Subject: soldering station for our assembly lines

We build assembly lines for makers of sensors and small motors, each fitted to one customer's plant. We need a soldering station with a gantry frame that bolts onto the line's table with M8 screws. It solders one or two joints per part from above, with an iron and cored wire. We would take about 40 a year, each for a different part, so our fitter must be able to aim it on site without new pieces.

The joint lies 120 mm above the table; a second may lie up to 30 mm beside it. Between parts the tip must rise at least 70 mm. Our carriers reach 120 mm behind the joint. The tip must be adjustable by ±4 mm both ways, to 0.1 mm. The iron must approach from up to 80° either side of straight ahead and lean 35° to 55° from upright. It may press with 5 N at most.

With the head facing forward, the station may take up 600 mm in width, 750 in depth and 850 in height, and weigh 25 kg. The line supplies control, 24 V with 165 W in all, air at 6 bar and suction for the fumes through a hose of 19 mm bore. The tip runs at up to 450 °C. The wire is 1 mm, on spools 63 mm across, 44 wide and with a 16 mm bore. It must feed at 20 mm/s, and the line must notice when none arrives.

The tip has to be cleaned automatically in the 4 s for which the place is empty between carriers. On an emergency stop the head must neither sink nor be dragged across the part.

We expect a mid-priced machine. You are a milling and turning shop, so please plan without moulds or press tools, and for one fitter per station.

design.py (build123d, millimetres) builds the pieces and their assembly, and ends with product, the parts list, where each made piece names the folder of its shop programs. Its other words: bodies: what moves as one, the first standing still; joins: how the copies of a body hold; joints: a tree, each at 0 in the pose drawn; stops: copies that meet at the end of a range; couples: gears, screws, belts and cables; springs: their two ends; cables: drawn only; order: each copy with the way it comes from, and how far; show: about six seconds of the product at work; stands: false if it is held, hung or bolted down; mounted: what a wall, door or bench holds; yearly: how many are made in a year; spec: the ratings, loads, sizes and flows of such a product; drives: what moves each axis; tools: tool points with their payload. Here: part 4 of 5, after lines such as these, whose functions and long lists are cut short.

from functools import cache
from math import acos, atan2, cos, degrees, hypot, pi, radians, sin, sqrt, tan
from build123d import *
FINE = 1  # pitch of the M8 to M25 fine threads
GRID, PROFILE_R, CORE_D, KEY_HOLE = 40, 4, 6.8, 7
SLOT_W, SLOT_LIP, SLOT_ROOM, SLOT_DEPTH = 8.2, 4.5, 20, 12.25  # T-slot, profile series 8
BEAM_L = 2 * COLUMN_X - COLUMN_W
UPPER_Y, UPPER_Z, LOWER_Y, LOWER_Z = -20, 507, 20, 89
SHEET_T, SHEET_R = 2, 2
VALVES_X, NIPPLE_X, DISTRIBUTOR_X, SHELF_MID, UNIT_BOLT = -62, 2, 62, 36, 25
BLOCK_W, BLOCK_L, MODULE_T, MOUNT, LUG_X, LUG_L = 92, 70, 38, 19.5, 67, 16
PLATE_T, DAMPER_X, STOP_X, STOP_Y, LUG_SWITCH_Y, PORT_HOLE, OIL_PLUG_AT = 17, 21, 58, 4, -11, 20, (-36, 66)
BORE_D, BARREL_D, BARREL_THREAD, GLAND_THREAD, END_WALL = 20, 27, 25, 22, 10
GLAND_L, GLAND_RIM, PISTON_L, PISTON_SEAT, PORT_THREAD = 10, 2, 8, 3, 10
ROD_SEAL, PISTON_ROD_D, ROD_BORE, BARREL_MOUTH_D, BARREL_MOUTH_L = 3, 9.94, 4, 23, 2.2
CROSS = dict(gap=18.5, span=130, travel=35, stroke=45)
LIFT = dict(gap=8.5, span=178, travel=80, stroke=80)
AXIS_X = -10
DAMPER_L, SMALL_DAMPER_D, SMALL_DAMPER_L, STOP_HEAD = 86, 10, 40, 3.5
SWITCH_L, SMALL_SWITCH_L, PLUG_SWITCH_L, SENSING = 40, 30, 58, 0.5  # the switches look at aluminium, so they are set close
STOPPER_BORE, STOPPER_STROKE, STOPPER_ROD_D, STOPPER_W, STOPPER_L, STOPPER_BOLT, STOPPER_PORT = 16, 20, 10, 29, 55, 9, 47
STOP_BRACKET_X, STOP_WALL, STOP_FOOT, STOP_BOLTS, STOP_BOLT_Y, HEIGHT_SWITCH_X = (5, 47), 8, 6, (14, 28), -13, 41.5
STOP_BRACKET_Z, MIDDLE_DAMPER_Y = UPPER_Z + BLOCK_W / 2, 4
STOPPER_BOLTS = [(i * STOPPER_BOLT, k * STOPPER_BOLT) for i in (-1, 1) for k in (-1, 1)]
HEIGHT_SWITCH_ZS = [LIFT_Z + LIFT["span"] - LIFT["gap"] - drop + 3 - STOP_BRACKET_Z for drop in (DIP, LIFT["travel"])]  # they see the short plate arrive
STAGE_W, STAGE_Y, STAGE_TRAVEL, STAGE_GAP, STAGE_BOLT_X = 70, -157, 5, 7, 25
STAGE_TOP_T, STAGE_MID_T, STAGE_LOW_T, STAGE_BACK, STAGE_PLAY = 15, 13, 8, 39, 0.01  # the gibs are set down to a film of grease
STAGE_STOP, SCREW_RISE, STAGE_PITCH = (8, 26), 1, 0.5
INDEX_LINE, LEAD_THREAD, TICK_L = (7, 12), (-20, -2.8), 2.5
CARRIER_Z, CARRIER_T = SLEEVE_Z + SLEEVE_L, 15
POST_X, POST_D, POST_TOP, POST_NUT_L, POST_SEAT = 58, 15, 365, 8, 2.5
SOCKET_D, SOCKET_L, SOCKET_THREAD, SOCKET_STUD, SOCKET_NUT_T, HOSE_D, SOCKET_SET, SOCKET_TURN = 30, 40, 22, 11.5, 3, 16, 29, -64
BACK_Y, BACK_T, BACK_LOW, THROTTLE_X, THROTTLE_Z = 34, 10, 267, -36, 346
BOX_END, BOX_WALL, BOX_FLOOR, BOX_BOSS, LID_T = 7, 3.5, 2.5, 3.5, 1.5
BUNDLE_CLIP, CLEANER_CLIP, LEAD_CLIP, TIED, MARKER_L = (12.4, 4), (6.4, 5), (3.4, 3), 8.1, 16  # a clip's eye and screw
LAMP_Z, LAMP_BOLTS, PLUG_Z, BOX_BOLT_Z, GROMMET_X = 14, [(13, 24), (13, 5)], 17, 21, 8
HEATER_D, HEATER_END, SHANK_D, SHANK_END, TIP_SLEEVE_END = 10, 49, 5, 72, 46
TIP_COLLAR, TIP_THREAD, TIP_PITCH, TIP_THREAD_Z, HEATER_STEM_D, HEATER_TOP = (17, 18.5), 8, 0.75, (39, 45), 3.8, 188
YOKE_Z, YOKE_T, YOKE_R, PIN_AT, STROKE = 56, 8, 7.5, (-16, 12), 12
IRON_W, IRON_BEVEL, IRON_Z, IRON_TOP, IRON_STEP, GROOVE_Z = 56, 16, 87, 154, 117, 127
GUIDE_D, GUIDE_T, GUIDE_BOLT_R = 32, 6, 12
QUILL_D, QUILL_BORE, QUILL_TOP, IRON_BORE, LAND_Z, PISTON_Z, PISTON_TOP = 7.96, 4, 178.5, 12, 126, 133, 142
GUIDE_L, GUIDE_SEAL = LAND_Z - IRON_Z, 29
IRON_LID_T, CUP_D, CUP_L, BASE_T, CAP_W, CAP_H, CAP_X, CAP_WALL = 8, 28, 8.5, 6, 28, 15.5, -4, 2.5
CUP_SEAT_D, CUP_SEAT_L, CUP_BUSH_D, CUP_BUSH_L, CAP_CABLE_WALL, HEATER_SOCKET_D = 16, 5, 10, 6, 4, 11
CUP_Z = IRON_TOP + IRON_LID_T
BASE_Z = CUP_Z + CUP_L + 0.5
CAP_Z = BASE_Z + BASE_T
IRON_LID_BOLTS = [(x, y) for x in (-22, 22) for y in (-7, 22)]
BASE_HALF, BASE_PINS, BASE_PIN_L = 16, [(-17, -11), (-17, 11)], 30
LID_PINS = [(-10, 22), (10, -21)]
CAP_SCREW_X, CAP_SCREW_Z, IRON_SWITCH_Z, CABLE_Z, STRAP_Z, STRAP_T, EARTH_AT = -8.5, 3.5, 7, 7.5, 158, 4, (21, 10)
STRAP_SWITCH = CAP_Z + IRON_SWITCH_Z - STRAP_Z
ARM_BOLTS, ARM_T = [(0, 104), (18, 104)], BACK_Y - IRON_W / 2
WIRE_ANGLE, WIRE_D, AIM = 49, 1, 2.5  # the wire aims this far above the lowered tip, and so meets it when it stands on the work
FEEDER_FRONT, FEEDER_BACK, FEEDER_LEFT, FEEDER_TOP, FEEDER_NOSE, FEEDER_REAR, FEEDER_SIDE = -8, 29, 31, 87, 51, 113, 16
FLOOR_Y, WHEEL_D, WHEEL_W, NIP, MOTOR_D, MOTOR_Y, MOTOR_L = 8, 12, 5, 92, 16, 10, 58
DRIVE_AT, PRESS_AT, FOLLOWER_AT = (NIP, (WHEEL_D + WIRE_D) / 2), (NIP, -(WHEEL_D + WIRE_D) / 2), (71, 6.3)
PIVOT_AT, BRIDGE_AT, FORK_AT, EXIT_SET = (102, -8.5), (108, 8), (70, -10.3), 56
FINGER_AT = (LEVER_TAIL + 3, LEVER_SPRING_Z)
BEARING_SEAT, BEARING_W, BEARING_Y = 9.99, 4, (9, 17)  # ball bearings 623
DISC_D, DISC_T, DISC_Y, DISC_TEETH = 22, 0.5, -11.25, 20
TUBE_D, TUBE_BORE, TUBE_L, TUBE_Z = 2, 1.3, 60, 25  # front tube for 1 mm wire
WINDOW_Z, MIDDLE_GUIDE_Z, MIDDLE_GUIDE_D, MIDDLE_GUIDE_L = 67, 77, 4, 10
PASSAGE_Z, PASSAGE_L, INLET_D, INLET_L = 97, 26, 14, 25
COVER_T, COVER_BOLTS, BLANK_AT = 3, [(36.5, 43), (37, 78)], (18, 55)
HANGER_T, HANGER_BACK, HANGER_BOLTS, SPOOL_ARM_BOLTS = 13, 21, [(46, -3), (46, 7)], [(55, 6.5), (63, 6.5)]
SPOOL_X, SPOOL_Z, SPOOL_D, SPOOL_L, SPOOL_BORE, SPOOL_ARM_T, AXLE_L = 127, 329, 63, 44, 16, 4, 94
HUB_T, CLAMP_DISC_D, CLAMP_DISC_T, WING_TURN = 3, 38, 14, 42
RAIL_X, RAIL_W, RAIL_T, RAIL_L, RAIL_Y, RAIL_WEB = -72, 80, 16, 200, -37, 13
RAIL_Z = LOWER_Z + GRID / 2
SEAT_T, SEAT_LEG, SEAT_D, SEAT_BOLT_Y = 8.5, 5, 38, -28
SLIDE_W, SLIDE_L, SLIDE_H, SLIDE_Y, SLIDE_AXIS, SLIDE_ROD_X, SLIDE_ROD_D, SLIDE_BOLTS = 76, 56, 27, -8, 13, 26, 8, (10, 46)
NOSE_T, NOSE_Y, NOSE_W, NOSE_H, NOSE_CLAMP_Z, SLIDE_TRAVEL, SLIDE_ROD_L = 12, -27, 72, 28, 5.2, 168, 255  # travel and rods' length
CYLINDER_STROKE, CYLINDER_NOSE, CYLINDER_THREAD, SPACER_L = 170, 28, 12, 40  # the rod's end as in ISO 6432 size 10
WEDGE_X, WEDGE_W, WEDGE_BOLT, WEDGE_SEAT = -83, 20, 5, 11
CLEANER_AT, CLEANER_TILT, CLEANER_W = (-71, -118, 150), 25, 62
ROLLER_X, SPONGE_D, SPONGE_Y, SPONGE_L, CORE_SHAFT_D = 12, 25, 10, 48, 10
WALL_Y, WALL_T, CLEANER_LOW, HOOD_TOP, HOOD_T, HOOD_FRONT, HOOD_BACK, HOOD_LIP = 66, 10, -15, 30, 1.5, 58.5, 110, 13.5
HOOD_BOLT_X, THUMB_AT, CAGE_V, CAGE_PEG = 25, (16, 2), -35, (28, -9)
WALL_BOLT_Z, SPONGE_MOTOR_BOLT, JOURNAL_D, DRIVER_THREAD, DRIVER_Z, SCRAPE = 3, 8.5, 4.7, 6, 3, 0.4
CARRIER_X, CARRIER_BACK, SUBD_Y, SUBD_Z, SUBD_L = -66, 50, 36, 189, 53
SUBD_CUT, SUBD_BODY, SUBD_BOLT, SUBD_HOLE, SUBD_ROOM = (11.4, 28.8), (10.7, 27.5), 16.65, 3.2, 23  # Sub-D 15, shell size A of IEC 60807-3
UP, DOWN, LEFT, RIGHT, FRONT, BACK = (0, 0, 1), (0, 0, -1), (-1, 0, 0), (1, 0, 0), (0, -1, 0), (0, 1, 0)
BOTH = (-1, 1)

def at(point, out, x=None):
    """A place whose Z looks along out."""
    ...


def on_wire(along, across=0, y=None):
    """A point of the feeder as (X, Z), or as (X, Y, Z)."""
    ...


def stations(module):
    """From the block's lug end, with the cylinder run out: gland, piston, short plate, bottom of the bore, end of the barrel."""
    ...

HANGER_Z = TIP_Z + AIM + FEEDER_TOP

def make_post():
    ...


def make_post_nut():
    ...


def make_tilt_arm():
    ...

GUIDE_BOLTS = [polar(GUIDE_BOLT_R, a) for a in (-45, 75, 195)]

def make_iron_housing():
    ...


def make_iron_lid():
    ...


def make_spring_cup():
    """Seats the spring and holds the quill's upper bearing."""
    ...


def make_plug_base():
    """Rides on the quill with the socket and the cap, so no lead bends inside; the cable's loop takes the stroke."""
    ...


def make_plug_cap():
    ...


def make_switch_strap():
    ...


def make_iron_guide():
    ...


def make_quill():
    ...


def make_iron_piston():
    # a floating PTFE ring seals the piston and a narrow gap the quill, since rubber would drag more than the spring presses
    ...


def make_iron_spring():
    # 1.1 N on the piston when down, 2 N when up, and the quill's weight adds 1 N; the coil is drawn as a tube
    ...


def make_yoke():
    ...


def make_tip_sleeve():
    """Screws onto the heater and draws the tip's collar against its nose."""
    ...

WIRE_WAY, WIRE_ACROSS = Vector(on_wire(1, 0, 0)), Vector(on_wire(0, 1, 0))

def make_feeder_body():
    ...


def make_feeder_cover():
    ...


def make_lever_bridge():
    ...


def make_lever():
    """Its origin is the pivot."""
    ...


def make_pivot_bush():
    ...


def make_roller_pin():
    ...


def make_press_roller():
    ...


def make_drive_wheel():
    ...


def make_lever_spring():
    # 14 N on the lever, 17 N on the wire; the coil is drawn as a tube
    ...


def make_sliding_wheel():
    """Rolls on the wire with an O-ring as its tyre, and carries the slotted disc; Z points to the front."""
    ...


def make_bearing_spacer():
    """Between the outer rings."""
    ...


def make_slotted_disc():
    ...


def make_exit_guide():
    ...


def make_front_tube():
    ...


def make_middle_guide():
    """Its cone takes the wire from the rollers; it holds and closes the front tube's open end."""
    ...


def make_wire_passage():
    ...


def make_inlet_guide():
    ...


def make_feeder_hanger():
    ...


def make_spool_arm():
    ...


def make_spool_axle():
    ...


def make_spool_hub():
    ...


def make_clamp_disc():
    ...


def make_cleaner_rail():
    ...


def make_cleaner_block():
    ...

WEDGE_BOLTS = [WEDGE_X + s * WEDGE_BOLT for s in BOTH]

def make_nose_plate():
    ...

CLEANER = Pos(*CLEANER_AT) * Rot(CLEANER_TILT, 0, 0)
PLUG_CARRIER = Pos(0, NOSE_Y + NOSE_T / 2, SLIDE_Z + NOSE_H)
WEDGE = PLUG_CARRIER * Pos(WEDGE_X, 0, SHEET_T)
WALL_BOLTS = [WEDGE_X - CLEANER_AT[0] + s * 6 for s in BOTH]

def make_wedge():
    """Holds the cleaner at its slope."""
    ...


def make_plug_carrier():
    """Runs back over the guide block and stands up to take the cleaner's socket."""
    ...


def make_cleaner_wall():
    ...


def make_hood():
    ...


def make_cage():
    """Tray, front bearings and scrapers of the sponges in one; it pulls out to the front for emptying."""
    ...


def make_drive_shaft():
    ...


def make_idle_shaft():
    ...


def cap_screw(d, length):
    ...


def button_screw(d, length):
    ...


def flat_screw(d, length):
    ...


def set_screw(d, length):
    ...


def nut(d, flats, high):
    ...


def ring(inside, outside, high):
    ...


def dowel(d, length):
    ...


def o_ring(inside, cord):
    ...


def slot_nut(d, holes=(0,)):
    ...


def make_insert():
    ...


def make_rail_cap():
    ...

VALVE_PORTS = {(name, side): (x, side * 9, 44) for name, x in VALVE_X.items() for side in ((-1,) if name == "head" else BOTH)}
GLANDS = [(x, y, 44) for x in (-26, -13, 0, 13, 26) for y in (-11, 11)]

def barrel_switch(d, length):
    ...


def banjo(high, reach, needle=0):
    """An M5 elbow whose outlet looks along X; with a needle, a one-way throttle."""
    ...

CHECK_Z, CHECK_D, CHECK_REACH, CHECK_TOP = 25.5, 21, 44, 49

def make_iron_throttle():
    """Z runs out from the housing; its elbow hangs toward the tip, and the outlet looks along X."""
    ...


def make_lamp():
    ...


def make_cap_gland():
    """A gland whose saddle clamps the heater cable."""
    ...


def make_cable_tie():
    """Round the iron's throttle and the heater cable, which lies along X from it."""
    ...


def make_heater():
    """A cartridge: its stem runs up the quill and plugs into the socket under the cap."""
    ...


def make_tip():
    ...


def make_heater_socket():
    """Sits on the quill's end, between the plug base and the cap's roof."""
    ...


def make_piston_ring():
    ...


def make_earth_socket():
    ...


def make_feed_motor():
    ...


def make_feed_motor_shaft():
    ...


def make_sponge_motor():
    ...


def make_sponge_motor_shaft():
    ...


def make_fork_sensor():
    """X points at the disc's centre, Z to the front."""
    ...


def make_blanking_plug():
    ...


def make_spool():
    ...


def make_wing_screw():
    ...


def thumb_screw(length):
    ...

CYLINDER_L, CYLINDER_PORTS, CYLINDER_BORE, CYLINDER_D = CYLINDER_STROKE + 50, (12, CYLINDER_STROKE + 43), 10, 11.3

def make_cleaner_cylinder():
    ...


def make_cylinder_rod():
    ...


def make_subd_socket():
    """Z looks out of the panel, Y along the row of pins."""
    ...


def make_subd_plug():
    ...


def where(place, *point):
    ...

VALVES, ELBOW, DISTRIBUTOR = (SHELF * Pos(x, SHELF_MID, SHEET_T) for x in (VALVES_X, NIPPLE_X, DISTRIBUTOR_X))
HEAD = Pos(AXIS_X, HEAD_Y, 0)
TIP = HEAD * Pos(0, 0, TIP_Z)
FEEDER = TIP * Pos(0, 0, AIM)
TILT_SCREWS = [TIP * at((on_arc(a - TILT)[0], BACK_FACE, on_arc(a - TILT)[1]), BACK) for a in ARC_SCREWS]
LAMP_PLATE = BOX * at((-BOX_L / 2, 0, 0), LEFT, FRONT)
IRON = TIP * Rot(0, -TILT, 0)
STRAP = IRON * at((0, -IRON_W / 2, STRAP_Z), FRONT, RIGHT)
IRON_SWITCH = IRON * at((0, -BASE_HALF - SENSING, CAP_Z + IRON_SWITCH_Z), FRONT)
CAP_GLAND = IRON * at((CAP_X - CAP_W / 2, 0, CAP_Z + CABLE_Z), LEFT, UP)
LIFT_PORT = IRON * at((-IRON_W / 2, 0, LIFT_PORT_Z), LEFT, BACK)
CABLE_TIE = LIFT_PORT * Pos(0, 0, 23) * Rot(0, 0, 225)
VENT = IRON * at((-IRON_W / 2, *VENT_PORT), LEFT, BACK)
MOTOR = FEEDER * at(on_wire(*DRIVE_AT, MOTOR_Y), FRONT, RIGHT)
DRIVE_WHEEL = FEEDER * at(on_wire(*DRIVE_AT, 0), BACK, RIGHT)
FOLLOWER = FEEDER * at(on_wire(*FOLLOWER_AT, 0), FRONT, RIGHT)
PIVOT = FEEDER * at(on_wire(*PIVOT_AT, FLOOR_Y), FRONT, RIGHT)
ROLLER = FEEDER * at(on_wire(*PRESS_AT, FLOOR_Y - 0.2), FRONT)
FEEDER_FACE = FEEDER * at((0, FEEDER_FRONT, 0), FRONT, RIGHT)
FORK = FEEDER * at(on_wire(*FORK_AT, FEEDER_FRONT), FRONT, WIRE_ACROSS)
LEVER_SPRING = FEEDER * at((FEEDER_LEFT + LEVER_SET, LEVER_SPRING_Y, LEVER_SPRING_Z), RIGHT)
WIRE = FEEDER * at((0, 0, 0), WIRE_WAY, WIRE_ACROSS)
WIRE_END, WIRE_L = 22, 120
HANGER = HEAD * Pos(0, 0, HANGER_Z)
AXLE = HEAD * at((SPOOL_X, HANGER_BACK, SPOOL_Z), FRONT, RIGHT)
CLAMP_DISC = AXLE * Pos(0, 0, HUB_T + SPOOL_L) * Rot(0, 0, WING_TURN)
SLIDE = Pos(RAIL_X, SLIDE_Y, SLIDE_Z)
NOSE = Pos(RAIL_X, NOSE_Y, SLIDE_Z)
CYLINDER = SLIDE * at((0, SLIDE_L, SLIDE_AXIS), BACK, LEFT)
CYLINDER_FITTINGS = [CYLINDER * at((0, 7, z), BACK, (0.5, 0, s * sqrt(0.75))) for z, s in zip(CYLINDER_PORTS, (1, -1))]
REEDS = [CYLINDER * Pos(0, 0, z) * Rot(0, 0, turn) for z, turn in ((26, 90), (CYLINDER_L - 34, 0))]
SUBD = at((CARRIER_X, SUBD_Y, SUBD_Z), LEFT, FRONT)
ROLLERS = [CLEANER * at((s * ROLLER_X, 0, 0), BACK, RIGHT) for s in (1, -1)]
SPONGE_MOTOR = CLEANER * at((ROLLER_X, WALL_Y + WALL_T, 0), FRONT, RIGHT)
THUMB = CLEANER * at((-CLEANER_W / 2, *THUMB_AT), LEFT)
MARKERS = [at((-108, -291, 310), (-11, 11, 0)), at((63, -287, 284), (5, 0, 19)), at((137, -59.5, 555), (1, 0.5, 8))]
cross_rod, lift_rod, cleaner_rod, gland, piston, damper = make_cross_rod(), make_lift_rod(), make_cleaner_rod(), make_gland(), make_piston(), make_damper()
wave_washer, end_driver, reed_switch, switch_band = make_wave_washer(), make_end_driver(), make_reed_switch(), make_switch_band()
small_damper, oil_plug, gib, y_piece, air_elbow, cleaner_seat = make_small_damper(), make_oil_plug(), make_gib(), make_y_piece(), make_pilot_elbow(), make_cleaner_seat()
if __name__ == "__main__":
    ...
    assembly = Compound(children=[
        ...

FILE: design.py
        LAMP_PLATE * Pos(0, LAMP_Z, -1) * make_lamp(),  # Lamp-1
        *[LAMP_PLATE * Pos(-y, z, LID_T) * cap_screw(2.5, 6) for y, z in LAMP_BOLTS],  # Lamp plate screw
        IRON * Pos(0, IRON_W / 2, 0) * make_tilt_arm(),  # Tilt arm-1
        *[IRON * at((x, BACK_Y, z), BACK) * flat_screw(5, 16) for x, z in ARM_BOLTS],  # Arm screw
        *[p * ring(5.3, 10, 1) for p in TILT_SCREWS],  # Tilt washer
        *[p * Pos(0, 0, 1) * cap_screw(5, 16) for p in TILT_SCREWS],  # Tilt screw
        IRON * Pos(0, 0, IRON_Z) * make_iron_housing(),  # Iron housing-1
        IRON * Pos(0, 0, IRON_Z) * make_iron_guide(),  # Iron guide-1
        *[IRON * at((x, y, IRON_Z - GUIDE_T), DOWN) * cap_screw(3, 12) for x, y in GUIDE_BOLTS],  # Guide screw
        IRON * Pos(0, 0, IRON_Z + GUIDE_SEAL) * o_ring(9.4, 1.5),  # Guide seal-1
        *[IRON * Pos(x, y, IRON_TOP - 6) * dowel(3, 10) for x, y in LID_PINS],  # Lid pin
        IRON * Pos(0, 0, IRON_TOP) * make_iron_lid(),  # Iron lid-1
        *[IRON * Pos(x, y, CUP_Z - 4.2) * cap_screw(4, 12) for x, y in IRON_LID_BOLTS],  # Iron lid screw
        IRON * Pos(0, 0, CUP_Z) * make_spring_cup(),  # Spring cup-1
        IRON * Pos(0, 0, CUP_Z + CUP_L - CUP_BUSH_L) * ring(8, CUP_BUSH_D, CUP_BUSH_L),  # Cup bush-1
        IRON * Pos(0, 0, BASE_Z) * make_plug_base(),  # Plug base-1
        *[IRON * Pos(x, y, CAP_Z - 0.5 - BASE_PIN_L) * dowel(3, BASE_PIN_L) for x, y in BASE_PINS],  # Base pin
        IRON * at((0, -QUILL_D / 2 - 12, BASE_Z + BASE_T / 2), FRONT) * set_screw(3, 12),  # Base screw-1
        IRON * Pos(0, 0, CAP_Z) * make_heater_socket(),  # Heater socket-1
        IRON * Pos(CAP_X, 0, CAP_Z) * make_plug_cap(),  # Plug cap-1
        *[IRON * at((CAP_SCREW_X, s * CAP_W / 2, CAP_Z + CAP_SCREW_Z), (0, s, 0)) * cap_screw(2.5, 8) for s in BOTH],  # Cap screw
        CAP_GLAND * make_cap_gland(),  # Cap gland-1
        CABLE_TIE * make_cable_tie(),  # Cable tie-1
        *[p * ring(3.05, 5.5, MARKER_L) for p in MARKERS],  # Cable marker
        STRAP * make_switch_strap(),  # Switch strap-1
        STRAP * Pos(0, 0, STRAP_T) * ring(4.3, 9, 0.8),  # Strap washer-1
        STRAP * Pos(0, 0, STRAP_T + 0.8) * cap_screw(4, 12),  # Switch strap screw-1
        IRON_SWITCH * barrel_switch(5, SMALL_SWITCH_L),  # Iron switch-1
        STRAP * Pos(0, STRAP_SWITCH, STRAP_T) * nut(5, 7, 2.5),  # Iron switch nut-1

        IRON * Pos(*EARTH_AT, CUP_Z) * make_earth_socket(),  # Earth socket-1
        LIFT_PORT * make_iron_throttle(),  # Iron throttle-1
        VENT * banjo(6, 8, 8),  # Vent throttle-1
        IRON * Pos(0, 0, YOKE_Z) * make_quill(),  # Quill-1
        IRON * Pos(0, 0, LAND_Z) * make_iron_piston(),  # Iron piston-1
        IRON * Pos(0, 0, PISTON_Z + 2.55) * make_piston_ring(),  # Iron piston seal-1
        IRON * Pos(0, 0, PISTON_TOP) * make_iron_spring(),  # Iron spring-1
        IRON * Pos(0, 0, YOKE_Z) * make_yoke(),  # Yoke-1
        IRON * Pos(*PIN_AT, YOKE_Z) * dowel(4, 40),  # Yoke pin-1
        IRON * at(((SHANK_D - 0.04) / 2 + 5, 0, YOKE_Z + YOKE_T / 2), RIGHT) * set_screw(3, 5),  # Yoke screw-1
        IRON * Pos(0, 0, HEATER_END) * ring(SHANK_D, 7, YOKE_Z - HEATER_END),  # Heat barrier-1
        IRON * make_heater(),  # Heater-1
        IRON * make_tip(),  # Tip-1
        IRON * make_tip_sleeve(),  # Tip sleeve-1
        HANGER * Pos(POST_X, 0, 0) * make_post(),  # Post-1
        HANGER * Pos(POST_X, 0, HANGER_T) * make_post_nut(),  # Post nut-1
        HEAD * at((POST_X + POST_D / 2 - POST_SEAT, 0, CARRIER_Z + CARRIER_T / 2), RIGHT) * ring(4.3, 9, 0.8),  # Post washer-1
        HEAD * at((POST_X + POST_D / 2 - POST_SEAT + 0.8, 0, CARRIER_Z + CARRIER_T / 2), RIGHT) * cap_screw(4, 20),  # Post screw-1
        HANGER * make_feeder_hanger(),  # Feeder hanger-1
        *[HANGER * Pos(x, y, HANGER_T - 4.2) * cap_screw(4, 16) for x, y in HANGER_BOLTS],  # Hanger screw
        FEEDER * make_feeder_body(),  # Feeder body-1
        FEEDER * at((FEEDER_LEFT, *BLANK_AT), LEFT) * make_blanking_plug(),  # Blanking plug-1
        FEEDER_FACE * make_feeder_cover(),  # Feeder cover-1
        FEEDER_FACE * make_lever_bridge(),  # Lever bridge-1
        *[FEEDER_FACE * Pos(*p, COVER_T) * cap_screw(3, 8) for p in (*COVER_BOLTS, on_wire(*BRIDGE_AT))],  # Cover screw
        FEEDER_FACE * Pos(*on_wire(*PIVOT_AT), COVER_T) * cap_screw(3, 25),  # Pivot screw-1
        PIVOT * make_pivot_bush(),  # Pivot bush-1
        PIVOT * Pos(0, 0, 0.05) * make_lever(),  # Lever-1
        FEEDER * at((FINGER_AT[0], FLOOR_Y - 0.2, FINGER_AT[1]), FRONT) * dowel(3, 30),  # Finger pin-1
        ROLLER * Pos(0, 0, 0.05) * make_roller_pin(),  # Roller pin-1
        ROLLER * Pos(0, 0, 4.85) * make_press_roller(),  # Press roller-1
        LEVER_SPRING * make_lever_spring(),  # Lever spring-1
        LEVER_SPRING * at((0, 0, -6), DOWN) * set_screw(5, 6),  # Pressure screw-1
        MOTOR * make_feed_motor(),  # Feed motor-1
        MOTOR * make_feed_motor_shaft(),  # Feed motor shaft-1
        FEEDER * at(on_wire(NIP + (MOTOR_D - 0.03) / 2 + 8, DRIVE_AT[1], 20), WIRE_WAY) * set_screw(3, 8),  # Motor screw-1
        DRIVE_WHEEL * make_drive_wheel(),  # Drive wheel-1
        DRIVE_WHEEL * at((1.1 + 3, 0, 5.2), RIGHT) * set_screw(2.5, 3),  # Wheel screw-1
        *[FOLLOWER * Pos(0, 0, -y - BEARING_W) * ring(5.6, 10, BEARING_W) for y in BEARING_Y],  # Bearing outer ring
        *[FOLLOWER * Pos(0, 0, -y - BEARING_W) * ring(3, 5.2, BEARING_W) for y in BEARING_Y],  # Bearing inner ring
        FOLLOWER * Pos(0, 0, -BEARING_Y[1]) * make_bearing_spacer(),  # Bearing spacer-1
        FOLLOWER * Pos(0, 0, -22) * dowel(3, 30),  # Wheel pin-1
        FOLLOWER * make_sliding_wheel(),  # Sliding wheel-1
        FOLLOWER * o_ring(8, 2),  # Tyre-1
        FOLLOWER * Pos(0, 0, -DISC_Y) * make_slotted_disc(),  # Slotted disc-1
        FORK * make_fork_sensor(),  # Fork sensor-1
        FORK * Pos(0, 0, 1.8) * cap_screw(2, 6),  # Fork screw-1
        WIRE * Pos(0, 0, FEEDER_NOSE) * make_exit_guide(),  # Exit guide-1
        WIRE * at((2.48 + 8, 0, EXIT_SET), RIGHT) * set_screw(3, 8),  # Exit screw-1
        WIRE * Pos(0, 0, TUBE_Z) * make_front_tube(),  # Front tube-1
        WIRE * Pos(0, 0, MIDDLE_GUIDE_Z) * make_middle_guide(),  # Middle guide-1
        WIRE * Pos(0, 0, PASSAGE_Z) * make_wire_passage(),  # Wire passage-1
        WIRE * Pos(0, 0, FEEDER_REAR) * Rot(0, 0, 90) * make_inlet_guide(),  # Inlet guide-1
        WIRE * Pos(0, 0, WIRE_END) * dowel(WIRE_D, WIRE_L),  # Solder wire-1
        HANGER * at((0, HANGER_BACK + SPOOL_ARM_T, 0), FRONT, RIGHT) * make_spool_arm(),  # Spool arm-1
        *[HANGER * at((x, HANGER_BACK + SPOOL_ARM_T, z), BACK) * cap_screw(4, 12) for x, z in SPOOL_ARM_BOLTS],  # Spool arm screw
        AXLE * make_spool_axle(),  # Spool axle-1
        AXLE * at((0, 0, -SPOOL_ARM_T), DOWN) * nut(5, 8, 2.5),  # Axle nut-1
        AXLE * make_spool_hub(),  # Spool hub-1
        AXLE * Pos(0, 0, HUB_T) * make_spool(),  # Spool-1
        AXLE * Pos(0, 0, HUB_T + 2) * ring(24, 52, SPOOL_L - 4),  # Solder winding-1
        CLAMP_DISC * make_clamp_disc(),  # Clamp disc-1
        CLAMP_DISC * at((23, 0, 9.5), RIGHT, BACK) * make_wing_screw(),  # Wing screw-1
        *[Pos(RAIL_X + s * GRID / 2, 0, RAIL_Z) * cleaner_seat for s in BOTH],  # Cleaner seat
        at((RAIL_X, 0, LOWER_Z), FRONT, RIGHT) * slot_nut(8, (-GRID / 2, GRID / 2)),  # Seat nut-1
        *[at((RAIL_X + s * GRID / 2, -SEAT_T, LOWER_Z), FRONT) * flat_screw(8, 20) for s in BOTH],  # Seat screw
        Pos(RAIL_X, RAIL_Y, RAIL_Z + RAIL_T / 2) * make_cleaner_rail(),  # Cleaner rail-1
        at((RAIL_X, RAIL_Y, RAIL_Z + RAIL_T / 2), FRONT, RIGHT) * make_rail_cap(),  # Rail cap-1
        *[at((RAIL_X + s * RAIL_WEB, SEAT_BOLT_Y, RAIL_Z - SEAT_LEG), DOWN) * button_screw(5, 16) for s in BOTH],  # Rail screw
        SLIDE * make_cleaner_block(),  # Cleaner block-1
        *[SLIDE * Pos(s * RAIL_WEB, y, SLIDE_H - 5.5) * cap_screw(5, 30) for s in BOTH for y in SLIDE_BOLTS],  # Cleaner block screw
        *[SLIDE * at((s * SLIDE_ROD_X, y, SLIDE_AXIS), BACK) * ring(SLIDE_ROD_D + 0.05, 10, 15) for y in (0, SLIDE_L - 15) for s in BOTH],  # Plain bush
        CYLINDER * make_cleaner_cylinder(),  # Cleaner cylinder-1
        CYLINDER * Pos(0, 0, -CYLINDER_NOSE) * make_cylinder_rod(),  # Cylinder rod-1
        NOSE * at((0, NOSE_T, SLIDE_AXIS), BACK) * nut(4, 7, SPACER_L),  # Rod spacer-1
        NOSE * at((0, 0, SLIDE_AXIS), FRONT) * cap_screw(4, 20),  # Spacer screw-1
        *[p * banjo(4, 11, 6) for p in CYLINDER_FITTINGS],  # Cleaner throttle
        *[p * reed_switch for p in REEDS],  # Reed switch
        *[p * switch_band for p in REEDS],  # Switch band
        NOSE * make_nose_plate(),  # Nose plate-1
        *[NOSE * at((s * SLIDE_ROD_X, 0, SLIDE_AXIS), BACK) * cleaner_rod for s in BOTH],  # Cleaner rod
        *[NOSE * at((s * (NOSE_W / 2 - 3.2), NOSE_T / 2, NOSE_CLAMP_Z), (s, 0, 0)) * cap_screw(3, 12) for s in BOTH],  # Nose screw
        *[SLIDE * at((s * SLIDE_ROD_X, SLIDE_L + SLIDE_TRAVEL, SLIDE_AXIS), BACK) * ring(SLIDE_ROD_D, 18, 9) for s in BOTH],  # Stop collar
        SLIDE * at((-RAIL_WEB, -30, SLIDE_AXIS), FRONT) * set_screw(4, 30),  # Cleaner stop-1
        *[NOSE * at((x, y, SLIDE_AXIS), out) * nut(4, 7, 2) for x, y, out in ((-RAIL_WEB, 0, FRONT), (0, NOSE_T + SPACER_L, BACK))],  # Nose nut
        PLUG_CARRIER * make_plug_carrier(),  # Plug carrier-1
        SUBD * make_subd_socket(),  # Cleaner socket-1
        SUBD * make_subd_plug(),  # Cleaner plug-1
        *[SUBD * at((0, s * SUBD_BOLT, -SHEET_T), DOWN) * cap_screw(3, 6) for s in BOTH],  # Socket screw
        WEDGE * make_wedge(),  # Wedge-1
        *[WEDGE * Pos(x - WEDGE_X, 0, WEDGE_SEAT) * cap_screw(4, 20) for x in WEDGE_BOLTS],  # Wedge screw
        CLEANER * Pos(0, WALL_Y, 0) * make_cleaner_wall(),  # Cleaner wall-1
        *[CLEANER * at((x, WALL_Y + 4, WALL_BOLT_Z), FRONT) * cap_screw(3, 12) for x in WALL_BOLTS],  # Wall screw
        SPONGE_MOTOR * make_sponge_motor(),  # Sponge motor-1
        SPONGE_MOTOR * make_sponge_motor_shaft(),  # Sponge motor shaft-1
        *[SPONGE_MOTOR * Pos(0, s * SPONGE_MOTOR_BOLT, WALL_T - 3.5) * cap_screw(3, 10) for s in BOTH],  # Sponge motor screw
        ROLLERS[0] * make_drive_shaft(),  # Drive shaft-1
        ROLLERS[1] * make_idle_shaft(),  # Idle shaft-1
        *[p * Pos(0, 0, SPONGE_Y) * ring(CORE_SHAFT_D - 0.6, SPONGE_D, SPONGE_L) for p in ROLLERS],  # Sponge
        ROLLERS[0] * end_driver,  # Grey end driver-1
        ROLLERS[1] * end_driver,  # Green end driver-1
        CLEANER * make_cage(),  # Cage-1
        THUMB * Pos(0, 0, -0.3) * make_insert(),  # Cage insert-1
        CLEANER * make_hood(),  # Hood-1
        *[CLEANER * Pos(s * HOOD_BOLT_X, WALL_Y + WALL_T / 2, HOOD_TOP + HOOD_T) * button_screw(3, 8) for s in BOTH],  # Hood screw
        THUMB * Pos(0, 0, HOOD_T) * thumb_screw(5),  # Thumb screw-1
    ])


# ================================================================ product
ALU, PROFILE, SHEET_ALU, STAINLESS, DRAWN_STAINLESS = "aluminium 6061-T6", "aluminium 6063-T6", "aluminium 5052-H32", "stainless steel 303", "stainless steel 304"
BRASS, ACETAL, SHAFT, STEEL = "brass C360", "acetal (POM)", "hardened shaft steel", "mild steel S235"
SILVER, GOLD, PALE_GOLD, GREY, BLACK = "#cfcbc8 anodised aluminium", "#c8921e anodised aluminium", "#dcc070 anodised aluminium", "#85868a anodised aluminium", "#1c1c1c anodised aluminium"


def thread(male, d, pitch, start, end):
    """start and end are points, or heights on the piece's own axis."""
    start, end = ([0, 0, p] if isinstance(p, (int, float)) else list(p) for p in (start, end))
    return {"male": male, "d": d, "pitch": pitch, "from": start, "to": end}


def made(name, material, finish, *threads, folder=None):
    return {name: {"folder": folder or name.lower().replace(" ", "_"), "material": material, "finish": finish, **({"threads": list(threads)} if threads else {})}}


def bought(name, what, finish, material, grams, *threads, **more):
    return {name: {"bought": what, "finish": finish, "material": material, "grams": grams, **({"threads": list(threads)} if threads else {}), **more}}


def barrel_threads(module):
    _, _, plate, bottom, end = (z - stations(module)[0] - GLAND_RIM for z in stations(module))
    return thread(False, GLAND_THREAD, FINE, BARREL_MOUTH_L, 9.5), thread(True, BARREL_THREAD, FINE, plate + 2, min(plate + PLATE_T, end - 2)), thread(False, PORT_THREAD, FINE, bottom, end)


def m5_stud(reach=3.5):
    return thread(True, 5, 0.8, 0, -reach)


def shelf_taps(*xs):
    return [thread(False, 4, 0.7, (x, 0, 0), (x, 0, 9)) for x in xs]


STANDARD = {
    "ISO4762 M2x6": ["Fork screw"], "ISO4762 M2.5x6": ["Board screw", "Box lid screw", "Lamp plate screw"], "ISO4762 M2.5x8": ["Cap screw"],
    "ISO4762 M3x6": ["Clip screw", "Box screw", "Socket screw", "Earth screw"], "ISO4762 M3x8": ["Strap screw", "Cover screw"], "ISO4762 M3x10": ["Sponge motor screw"],
    "ISO4762 M3x12": ["Guide screw", "Nose screw", "Wall screw"], "ISO4762 M3x16": ["Solenoid screw"], "ISO4762 M3x25": ["Pivot screw"],
    "ISO4762 M4x6": ["Rib clip screw"], "ISO4762 M4x12": ["Switch strap screw", "Spool arm screw", "Iron lid screw"], "ISO4762 M4x16": ["Rod clamp screw", "Offset screw", "Carrier screw", "Hanger screw"],
    "ISO4762 M4x20": ["Sleeve screw", "Post screw", "Wedge screw", "Spacer screw"], "ISO4762 M4x40": ["Block screw"], "ISO4762 M5x10": ["Flange screw"],
    "ISO4762 M5x16": ["Short plate screw", "Tilt screw"], "ISO4762 M5x20": ["Back plate screw"], "ISO4762 M5x25": ["Stage bolt"], "ISO4762 M5x30": ["Cleaner block screw"],
    "ISO4762 M5x40": ["Long plate screw"], "ISO4762 M6x20": ["Upper angle screw"], "ISO4762 M6x30": ["Lower angle screw", "Swivel screw"], "ISO4762 M8x25": ["Foot screw"],
    "ISO7380 M3x8": ["Stage plate screw", "Hood screw"], "ISO7380 M4x8": ["Unit screw"], "ISO7380 M5x12": ["Shelf screw", "Column clip screw"], "ISO7380 M5x16": ["Rail screw"], "ISO7380 M8x20": ["Beam screw"],
    "ISO4017 M5x12": ["Lift stop screw"], "ISO4017 M5x25": ["Cross stop screw"],
    "ISO10642 M4x12": ["Stop bracket screw"], "ISO10642 M4x16": ["Stopper screw"], "ISO10642 M5x10": ["Piston screw"], "ISO10642 M5x16": ["Arm screw"], "ISO10642 M8x20": ["Seat screw"],
    "ISO4026 M2.5x3": ["Wheel screw"], "ISO4026 M3x4": ["Knob screw"], "ISO4026 M3x5": ["Yoke screw"], "ISO4026 M3x8": ["Stage stop", "Motor screw", "Exit screw"], "ISO4026 M3x10": ["Gib screw"], "ISO4026 M3x12": ["Base screw"],
    "ISO4026 M4x4": ["Air plug"], "ISO4026 M4x6": ["Bracket screw", "Hose screw"], "ISO4026 M4x30": ["Cleaner stop"], "ISO4026 M5x6": ["Pressure screw"],
    "ISO4035 M4": ["Nose nut"], "ISO4035 M5": ["Stop nut", "Axle nut"], "ISO7089 M4": ["Strap washer", "Post washer"], "ISO7089 M5": ["Tilt washer", "Stage washer"],
    "ISO2338 4x10": ["Swivel pin"], "ISO2338 3x10": ["Lid pin"], "ISO2338 3x30": ["Wheel pin", "Finger pin", "Base pin"], "ISO2338 4x40": ["Yoke pin"], "INSERT M3x4": ["Cage insert"], "BEARING 623": ["Bearing outer ring", "Bearing inner ring"],
    "ORING 10x1.5": ["Rod seal"], "ORING 20x1.5": ["Gland seal"], "ORING 16.5x2": ["Piston seal"], "ORING 8x2": ["Tyre"],
}
CHECK_VALVE, COCK, SPOOL = "piloted check valve M10x1 with throttle, 6 bar", "shut-off cock for 1/2 inch ball-jointed hose", "spool of 1 mm cored solder wire"
FEED_MOTOR, SPONGE_DRIVE = "DC motor 16 mm 24 V 1.7 W with planetary gearhead 166:1 and encoder", "geared DC motor 25 mm 24 V, 10 rpm, 0.2 N m, with a drive pin"
AIR_CYLINDER, CROSS_SWITCH, SUBD_PAIR = "pneumatic cylinder ISO 6432 10 x 170, magnetic piston", "inductive switch M8x1 24 V PNP with angled plug", "Sub-D 15 socket with hooded plug"
STOPPER_UNIT = "pneumatic stopper cylinder 16 x 20, spring return, for 700 N across its rod"
THROTTLE_M5 = "one-way throttle elbow M5 for 4 mm tube"
SMALL_SWITCH = "inductive switch M5x0.5 24 V PNP, 1.5 mm range", "stainless steel", "stainless steel 303", 5, thread(True, 5, 0.5, 0, SMALL_SWITCH_L - 1)
SMALL_NUT = "lock nut M5x0.5, 7 across flats", "nickel", "brass", 0.5, thread(False, 5, 0.5, 0, 2.5)
SHAFT_THREAD, DRIVER_NUT = thread(True, DRIVER_THREAD, 1, DRIVER_Z, SPONGE_Y - 2), thread(False, DRIVER_THREAD, 1, DRIVER_Z, SPONGE_Y)
AIR_ELBOW = "push-in elbow M5 for 4 mm tube", "black plastic", "PBT-GF30", 2, m5_stud()
SLOT_NUT = "T-slot nut 8 M5", "zinc steel", "steel", 11, thread(False, 5, 0.8, -1, -10.5)

PIECES = {
    **made("Foot", ALU, SILVER), **made("Column", PROFILE, SILVER), **made("Upper beam", PROFILE, SILVER), **made("Lower beam", PROFILE, SILVER), **made("Shelf", SHEET_ALU, SILVER),
    **made("Guide block", ALU, PALE_GOLD, thread(False, 8, FINE, 0, END_WALL), *[thread(False, d, FINE, (STOP_X, y, 0), (STOP_X, y, LUG_L)) for d, y in ((8, LUG_SWITCH_Y), (SMALL_DAMPER_D, STOP_Y))]),
    **made("Cross long plate", ALU, SILVER), **made("Cross short plate", ALU, SILVER, thread(False, BARREL_THREAD, FINE, 0, PLATE_T)),
    **made("Lift long plate", ALU, SILVER),
    **made("Lift short plate", ALU, SILVER, thread(False, BARREL_THREAD, FINE, 0, PLATE_T), thread(False, SMALL_DAMPER_D, FINE, (DAMPER_X, MIDDLE_DAMPER_Y, 0), (DAMPER_X, MIDDLE_DAMPER_Y, PLATE_T))),
    **made("Stop bracket", ALU, BLACK, *[thread(False, 5, 0.5, (HEIGHT_SWITCH_X, 0, z), (HEIGHT_SWITCH_X, STOP_WALL, z)) for z in HEIGHT_SWITCH_ZS]),
    **made("Cross rod", SHAFT, "polished steel"), **made("Lift rod", SHAFT, "polished steel"), **made("Cleaner rod", SHAFT, "polished steel"),
    **made("Cross barrel", ALU, SILVER, *barrel_threads(CROSS)), **made("Lift barrel", ALU, SILVER, *barrel_threads(LIFT)),
    **made("Gland", BRASS, "brass", thread(True, GLAND_THREAD, FINE, GLAND_RIM + 2, GLAND_L)), **made("Piston", BRASS, "brass"),
    **made("Cross piston rod", DRAWN_STAINLESS, "stainless steel", thread(True, 8, FINE, 0, END_WALL - 2)), **made("Lift piston rod", DRAWN_STAINLESS, "stainless steel", thread(True, 8, FINE, 0, END_WALL - 2)),
    **made("Angle", ALU, SILVER), **made("Offset plate", ALU, SILVER), **made("Stage top", ALU, SILVER), **made("Gib", BRASS, "brass"),
    **made("Stage middle", ALU, SILVER, thread(False, 5, STAGE_PITCH, (0, -STAGE_W / 2, STAGE_MID_T + SCREW_RISE), (0, 19.5 - STAGE_W / 2, STAGE_MID_T + SCREW_RISE))),
    **made("Stage bottom", ALU, SILVER, thread(False, 5, STAGE_PITCH, (-STAGE_W / 2, 0, STAGE_LOW_T + SCREW_RISE), (19.5 - STAGE_W / 2, 0, STAGE_LOW_T + SCREW_RISE))),
    **made("Stage plate", STEEL, "blackened steel"), **made("Lead screw", STAINLESS, "stainless steel", thread(True, 5, STAGE_PITCH, *LEAD_THREAD)), **made("Knob", ALU, BLACK),
    **made("Head flange", ALU, PALE_GOLD), **made("Head column", ALU, PALE_GOLD), **made("Clamp sleeve", ALU, "polished aluminium"), **made("Carrier", ALU, GREY),
    **made("Hose bracket", ALU, GREY), **made("Hose socket", ALU, BLACK), **made("Back plate", ALU, GOLD), **made("Tilt arm", STEEL, "zinc steel"),
    **made("Box strap", STEEL, "zinc steel"), **made("Board box", ALU, GREY), **made("Box lid", SHEET_ALU, GREY), **made("Lamp plate", SHEET_ALU, GREY), **made("Head board", "FR4", "green"),
    **made("Iron housing", ALU, GOLD), **made("Iron guide", "phosphor bronze", "nickel"), **made("Iron lid", ALU, GREY), **made("Spring cup", ALU, BLACK), **made("Plug base", ALU, GREY),
    **made("Plug cap", ALU, GREY, thread(False, 10, FINE, (-CAP_W / 2, 0, CABLE_Z), (CAP_CABLE_WALL - CAP_W / 2, 0, CABLE_Z))),
    **made("Switch strap", ALU, GREY, thread(False, 5, 0.5, (0, STRAP_SWITCH, 0), (0, STRAP_SWITCH, STRAP_T))), **made("Quill", DRAWN_STAINLESS, "stainless steel"), **made("Iron piston", BRASS, "brass"),
    **made("Iron spring", DRAWN_STAINLESS, "stainless steel"), **made("Yoke", STAINLESS, "stainless steel"), **made("Tip sleeve", STAINLESS, "stainless steel", thread(False, TIP_THREAD, TIP_PITCH, TIP_SLEEVE_END - 9, TIP_SLEEVE_END)),
    **made("Post", ALU, GREY, thread(True, 10, FINE, 2, CARRIER_Z - HANGER_Z - 9)), **made("Post nut", ALU, BLACK, thread(False, 10, FINE, 0, POST_NUT_L)),
    **made("Feeder hanger", ALU, GREY, thread(False, 10, FINE, (POST_X, 0, 0), (POST_X, 0, HANGER_T))),
    **made("Feeder body", ALU, GOLD, thread(False, 5, 0.8, on_wire(FEEDER_REAR, 0, 0), on_wire(PASSAGE_Z + 3, 0, 0))),
    **made("Feeder cover", SHEET_ALU, GREY), **made("Lever bridge", SHEET_ALU, GREY), **made("Lever", "steel C45", "blackened steel"), **made("Pivot bush", BRASS, "brass"),
    **made("Roller pin", BRASS, "brass"), **made("Press roller", "stainless steel 420", "stainless steel"), **made("Drive wheel", "stainless steel 420", "stainless steel"),
    **made("Lever spring", DRAWN_STAINLESS, "stainless steel"), **made("Sliding wheel", BRASS, "nickel"), **made("Bearing spacer", BRASS, "brass"), **made("Slotted disc", DRAWN_STAINLESS, "stainless steel"),
    **made("Exit guide", STAINLESS, "stainless steel"), **made("Front tube", DRAWN_STAINLESS, "stainless steel"), **made("Middle guide", STAINLESS, "stainless steel"),
    **made("Wire passage", STAINLESS, "stainless steel", thread(True, 5, 0.8, 7, PASSAGE_L)), **made("Inlet guide", ACETAL, "#e8e6e0 plastic", thread(False, 5, 0.8, 0, 11.5)),
    **made("Spool arm", STEEL, "blackened steel", thread(False, 5, 0.8, (SPOOL_X, SPOOL_Z - HANGER_Z, 0), (SPOOL_X, SPOOL_Z - HANGER_Z, SPOOL_ARM_T))),
    **made("Spool axle", STAINLESS, "stainless steel", thread(True, 5, 0.8, -9, -1.3)), **made("Spool hub", ACETAL, "black plastic"), **made("Clamp disc", ALU, PALE_GOLD),
    **made("Cleaner seat", ALU, BLACK), **made("Cleaner rail", PROFILE, SILVER), **made("Cleaner block", ALU, GOLD), **made("Nose plate", ALU, SILVER),
    **made("Plug carrier", "steel DC01", "blackened steel"), **made("Wedge", ALU, SILVER), **made("Cleaner wall", ALU, GREY), **made("Hood", DRAWN_STAINLESS, "stainless steel"),
    **made("Cage", "PA12", "#8e8c8c plastic"), **made("Drive shaft", ACETAL, "#777b7a plastic", SHAFT_THREAD), **made("Idle shaft", ACETAL, "#2c9a48 plastic", SHAFT_THREAD),
    **made("Grey end driver", ACETAL, "#777b7a plastic", DRIVER_NUT, folder="end_driver"), **made("Green end driver", ACETAL, "#2c9a48 plastic", DRIVER_NUT, folder="end_driver"),
    **{name: {"bought": what, **({"finish": "zinc steel"} if what.startswith("ISO") else {})} for what, names in STANDARD.items() for name in names},
    "Guide seal": {"bought": "ORING 9.4x1.5", "material": "rubber FKM"},
    "Lamp": {"bought": "LED 5", "finish": "#1fae86 plastic"},
    **bought("Column cap", "end cap for profile 8 80x80", "black plastic", "PA6-GF30", 28), **bought("Rail cap", "end cap for profile 80x16", "black plastic", "PA6-GF30", 6),
    **bought("Shelf nut", *SLOT_NUT), **bought("Cross nut", *SLOT_NUT), **bought("Column clip nut", *SLOT_NUT),
    **bought("Seat nut", "double T-slot nut 8 M8-40", "zinc steel", "steel", 30, *[thread(False, 8, 1.25, (s * GRID / 2, 0, -SLOT_LIP), (s * GRID / 2, 0, -10.5)) for s in BOTH]),
    **bought("Valve terminal", "valve terminal: two double-solenoid 5/2, a normally open 3/2, and a 5/3 on a double piloted check plate, 24 V 1 W each", "grey plastic", "aluminium", 260, *shelf_taps(-UNIT_BOLT, UNIT_BOLT)),
    **bought("Distributor", "multipole distributor box 24 V with a Sub-D 25 for signals and a round 7-pole 10 A plug for the heater", "grey plastic", "PA6-GF30", 150, *shelf_taps(-UNIT_BOLT, UNIT_BOLT)),
    **bought("Suction elbow", "hose elbow 16 mm with foot", "black plastic", "acetal (POM)", 30, *shelf_taps(0)),
    **bought("Ball bushing", "linear ball bushing KH1026-PP", "steel", "steel", 15), **bought("Plain bush", "plain bush 8 x 10 x 15, sintered bronze", "bronze", "bronze", 3),
    **bought("Shock absorber", "hydraulic shock absorber M12x1 with stop sleeve", "blackened steel", "steel", 55, thread(True, 12, FINE, 0, DAMPER_L - 8)),
    **bought("Absorber nut", "lock nut M12x1, 14 across flats", "zinc steel", "steel", 2, thread(False, 12, FINE, 0, 4)),
    **bought("Small absorber", "hydraulic shock absorber M10x1, 6 mm stroke, 3 J, with stop sleeve", "blackened steel", "steel", 17, thread(True, SMALL_DAMPER_D, FINE, 0, SMALL_DAMPER_L - 4)),
    **bought("Small absorber nut", "lock nut M10x1, 13 across flats", "blackened steel", "steel", 1.5, thread(False, SMALL_DAMPER_D, FINE, 0, 3)),
    **bought("Stopper cylinder", STOPPER_UNIT, SILVER, "aluminium", 95, thread(False, 5, 0.8, (0, STOPPER_W / 2, STOPPER_PORT), (0, STOPPER_W / 2 - 4.5, STOPPER_PORT)),
             *[thread(False, 4, 0.7, (x, y, 0), (x, y, 11)) for x, y in STOPPER_BOLTS]),
    **bought("Stopper rod", STOPPER_UNIT, "stainless steel", "stainless steel 420", 38), **bought("Stopper elbow", *AIR_ELBOW),
    **bought("Oil plug", "press-in oiler 3", "brass", "brass", 0.3), **bought("Lock screw", "knurled screw DIN 464 M3x20", "blackened steel", "steel", 4, thread(True, 3, 0.5, 0, -20)),
    **bought("End switch", "inductive switch M8x1 24 V PNP", "nickel", "brass", 12, thread(True, 8, FINE, 0, SWITCH_L - 1)),
    **bought("Cross switch", CROSS_SWITCH, "brass", "brass", 15, thread(True, 8, FINE, 0, PLUG_SWITCH_L - 1)), **bought("Cross switch plug", CROSS_SWITCH, "black plastic", "TPU", 5),
    **bought("Switch nut", "lock nut M8x1, 11 across flats", "nickel", "brass", 1, thread(False, 8, FINE, 0, 2.5)),
    **bought("Iron switch", *SMALL_SWITCH), **bought("Iron switch nut", *SMALL_NUT), **bought("Height switch", *SMALL_SWITCH), **bought("Height switch nut", *SMALL_NUT),
    **bought("Rod throttle", THROTTLE_M5 + ", meter-out", "nickel", "brass", 6, m5_stud()), **bought("Air inlet", "banjo elbow M5 for 4 mm tube, black", "black plastic", "brass", 4, m5_stud()),
    **bought("Cross throttle", "one-way throttle M10x1 for 4 mm tube", "nickel", "brass", 20, thread(True, PORT_THREAD, FINE, 0, -5.5)),
    **bought("Lift throttle", THROTTLE_M5, "nickel", "brass", 7, m5_stud()), **bought("Iron throttle", THROTTLE_M5 + ", long", "brass", "brass", 11, m5_stud()),
    **bought("Vent throttle", "exhaust throttle M5 with silencer", "nickel", "brass", 7, m5_stud()), **bought("Cleaner throttle", THROTTLE_M5 + ", short", "nickel", "brass", 6, m5_stud()),
    **bought("Air outlet", "push-in fitting M5 for 4 mm tube", "nickel", "brass", 3, m5_stud()), **bought("Column fitting", "push-in union M8x1 for 4 mm tube", "nickel", "brass", 11, thread(True, 8, FINE, 0, -7)),
    **bought("Check valve bolt", CHECK_VALVE, "chrome", "aluminium", 22, thread(True, PORT_THREAD, FINE, 0, -5.5), thread(False, 5, 0.8, CHECK_TOP + 9, CHECK_TOP + 4)), **bought("Check valve body", CHECK_VALVE, "black plastic", "PBT-GF30", 24),
    **bought("Push-in cartridge", "push-in cartridge for 4 mm tube", "#1f6fc0 plastic", "acetal (POM)", 1), **bought("Pilot elbow", *AIR_ELBOW),
    **bought("Y connector", "push-in Y connector for 4 mm tube", "black plastic", "PBT-GF30", 4), **bought("Stem elbow", "push-in stem elbow for 4 mm tube", "black plastic", "PBT-GF30", 2),
    **bought("Wave washer", "curved spring washer 4.3 x 9 x 0.25", "steel", "spring steel", 0.1, flexible=True),
    **bought("Angle washer", "wide washer 6.4 x 16 x 1.6", "zinc steel", "steel", 2), **bought("Circlip", "circlip DIN 471 20 x 1.2", "steel", "spring steel", 1.5),
    **bought("Cable clip", "P-clip for 3 mm cable", "nickel", "steel", 0.6), **bought("Rib clip", "P-clip 12", "black plastic", "PA6", 0.8), **bought("Column clip", "P-clip 6", "black plastic", "PA6", 0.5),
    **bought("Socket nut", "lock nut M22x1, 27 across flats", "nickel", "brass", 6, thread(False, SOCKET_THREAD, FINE, 0, SOCKET_NUT_T)),
    **bought("Cock body", COCK, "#0a6cb4 plastic", "acetal (POM)", 18, thread(True, 16, 1.5, 0, -9)), **bought("Cock handle", COCK, "#ff7f1e plastic", "acetal (POM)", 9),
    **bought("Hose link", "link of 1/2 inch ball-jointed hose", "#0a6cb4 plastic", "acetal (POM)", 6), **bought("Nozzle", "round nozzle for 1/2 inch ball-jointed hose", "#ff7f1e plastic", "acetal (POM)", 5),
    **bought("Solenoid valve", "3/2 solenoid valve 24 V 1 W, normally open, flange-mounted", "#8a7448 plastic", "PBT-GF30", 16),
    **bought("Head plug", "M12 connector, 12 poles, A-coded, with its cable socket", "black plastic", "brass", 26, thread(True, 12, FINE, 0, -BOX_END - 2)),

    **bought("Cable tie", "cable tie 2.5 wide", "#d8d8d4 plastic", "PA6", 0.1, flexible=True), **bought("Hose tie", "cable tie 3 wide", "#d8d8d4 plastic", "PA6", 0.3, flexible=True),
    **bought("Cable marker", "marker sleeve for 3 mm cable", "white plastic", "PVC", 0.3),
    **bought("Box grommet", "split grommet 9.5 x 15", "black rubber", "rubber", 0.8), **bought("Cap gland", "cable gland M10x1 with saddle clamp, for 8 mm cable", "nickel", "brass", 7, thread(True, 10, FINE, 0, -CAP_CABLE_WALL)),
    **bought("Iron piston seal", "PTFE piston seal ring 12 x 10 x 1.9, scarf-cut", "white plastic", "PTFE", 0.14, flexible=True), **bought("Earth tag", "crimp ring terminal M3", "tin", "copper", 0.4),
    **bought("Earth socket", "4 mm earthing socket M5", "black plastic", "brass", 4, m5_stud(6)), **bought("Heat barrier", "steatite sleeve 5 x 7 x 7", "#d9d6cf plastic", "ceramic", 0.4),
    **bought("Heater", "plug-in soldering cartridge 24 V 150 W with thermocouple and earth contact", "stainless steel", "stainless steel 304", 20, thread(True, TIP_THREAD, TIP_PITCH, *TIP_THREAD_Z)),
    **bought("Heater socket", "5-pole socket for the soldering cartridge, 8 A", "black plastic", "PPS-GF40", 2),
    **bought("Tip", "soldering tip 0.8 for the 150 W cartridge: copper with 0.3 mm of iron, chromed shank, tinned point", "nickel", "copper", 5),
    **bought("Cup bush", "plain bush 8 x 10 x 6, PTFE-lined", "bronze", "bronze", 1.3),
    **bought("Feed motor", FEED_MOTOR, "steel", "steel", 52), **bought("Feed motor shaft", FEED_MOTOR, "steel", "steel", 1),
    **bought("Fork sensor", "slotted light barrier 5 V", "black plastic", "PC", 0.5), **bought("Blanking plug", "blanking plug 14", "black plastic", "LDPE", 1),
    **bought("Solder wire", "cored solder wire 1 mm", "tin", "tin", 0.7), **bought("Spool", SPOOL, "#cf2418 plastic", "PS", 22), **bought("Solder winding", SPOOL, "tin", "tin", 400),
    **bought("Wing screw", "wing screw DIN 316 M4x20", "zinc steel", "steel", 4, thread(True, 4, 0.7, 0, -20)), **bought("Thumb screw", "knurled screw DIN 464 M3x5", "blackened steel", "steel", 3, thread(True, 3, 0.5, 0, -5)),
    **bought("Cleaner cylinder", AIR_CYLINDER, "stainless steel", "stainless steel 304", 75, thread(True, 12, 1.25, 0, -12), *[thread(False, 5, 0.8, (0, 7, z), (0, 3.3, z)) for z in CYLINDER_PORTS]),
    **bought("Cylinder rod", AIR_CYLINDER, "stainless steel", "stainless steel 304", 28, thread(True, 4, 0.7, 0, CYLINDER_THREAD)),
    **bought("Rod spacer", "hexagon spacer M4 x 40, tapped through", "zinc steel", "steel", 9, thread(False, 4, 0.7, 0, SPACER_L)),
    **bought("Reed switch", "reed switch 24 V for round cylinders", "black plastic", "PA6", 3),
    **bought("Switch band", "band clip for a cylinder switch", "stainless steel", "stainless steel 304", 1, flexible=True), **bought("Stop collar", "clamp collar 8 x 18 x 9", "blackened steel", "steel", 13),
    **bought("Cleaner socket", SUBD_PAIR, "nickel", "steel", 8, *[thread(False, 3, 0.5, (0, s * SUBD_BOLT, 0), (0, s * SUBD_BOLT, 5)) for s in BOTH]), **bought("Cleaner plug", SUBD_PAIR, "black plastic", "ABS", 22),
    **bought("Sponge motor", SPONGE_DRIVE, "steel", "steel", 70, *[thread(False, 3, 0.5, (0, s * SPONGE_MOTOR_BOLT, 0), (0, s * SPONGE_MOTOR_BOLT, -5)) for s in BOTH]),
    **bought("Sponge motor shaft", SPONGE_DRIVE, "steel", "steel", 2), **bought("Sponge", "cellulose sponge roller 25 x 48", "#f8ebb4 foam", "foam", 3),
}


def copies(*names):
    """A name is its first copy; (name, n) gives the copies 1 to n, and (name, first, last) those between."""
    spans = [(n, 1, 1) if isinstance(n, str) else (n[0], 1, n[1]) if len(n) == 2 else n for n in names]
    return [f"{name}-{k}" for name, first, last in spans for k in range(first, last + 1)]


def nth(name, number):
    return name, number, number


def xyz(v):
    return [round(c, 4) for c in v]


def turned(place, direction):
    return (place * Pos(*direction)).position - place.position


def joint(name, kind, on, moves, point, axis, span=None, **more):
    return {"name": name, "type": kind, "on": on, "moves": moves, "at": xyz(point), "axis": xyz(axis), **({"range": list(span)} if span else {}), **more}


def stop(name, value, first, second):
    return {"joint": name, "at": value, "between": copies(first, second)}


def joins(how, holder, *held):
    return [[copy, *copies(holder), how] for copy in copies(*held)]


def put(side, travel, *names, **more):
    return {"put": [c for n in names for c in ([n] if str(n).startswith("@") else copies(n))], "from": xyz(side), "travel": travel, **more}


def group(name, first, *steps):
    """It begins with one piece, or with a list of a bought unit's parts."""
    return {"group": name, "steps": [{"put": copies(*first) if isinstance(first, list) else copies(first)}, *steps]}


def mouth(place, point, out):
    """Where a lead or tube leaves a piece, and which way."""
    return {"at": where(place, *point), "out": turned(place, out)}


def cable(d, finish, *route):
    """The route lists a body's name, then the points that this body carries; its ends may be mouths."""
    points, body = [], None
    for item in route:
        if isinstance(item, str):
            body = item
        else:
            points.append((body, Vector(item["at"]), item["out"]) if isinstance(item, dict) else (body, Vector(item), None))
    through = []
    for k, (body, point, out) in enumerate(points):
        before, after = points[max(k - 1, 0)][1], points[min(k + 1, len(points) - 1)][1]
        heading = sum((v.normalized() for v in (point - before, after - point) if v.length), Vector())
        if out is not None:
            heading = out if out.dot(heading) > 0 else -out
        through.append([body, xyz(point), xyz(heading.normalized())])
    return {"d": d, "finish": finish, "through": through}


def valve_port(name, side):
    return mouth(VALVES * Pos(0, 0, -4), VALVE_PORTS[name, side], UP)


def gland_port(k):
    return mouth(DISTRIBUTOR * Pos(0, 0, -5), GLANDS[k], UP)


IRON_UP, IRON_RIGHT, SLOPE, SLOPE_UP = turned(IRON, UP), turned(IRON, RIGHT), turned(CLEANER, BACK), turned(CLEANER, UP)
TIP_AT = TIP.position
CLEANER_SET = AXIS_X - CLEANER_AT[0] - 1  # brings the sponges' gap under the leaning tip
SEAT_RANGE = (SUBD_L - BEAM_L / 2 - CARRIER_X, BEAM_L / 2 - RAIL_W / 2 - RAIL_X)
KNOB_TURNS, WIRE_FEED, WIRE_BACK, LEVER_LIFT = STAGE_TRAVEL / STAGE_PITCH * 360, WIRE_END, 6, 8
FEED_RATIO = pi * WHEEL_D / 360
BAR, IRON_BAR = 6, 2  # the supply, and what is left of it behind the iron's inlet throttle


def thrust(d, rod=0, bar=BAR):
    return round(bar / 10 * pi / 4 * (d**2 - rod**2))


def inner_nut(name, off, travel):
    return {"put": copies(name), "path": [xyz(Vector(off) * travel), xyz(Vector(FRONT) * 40)]}
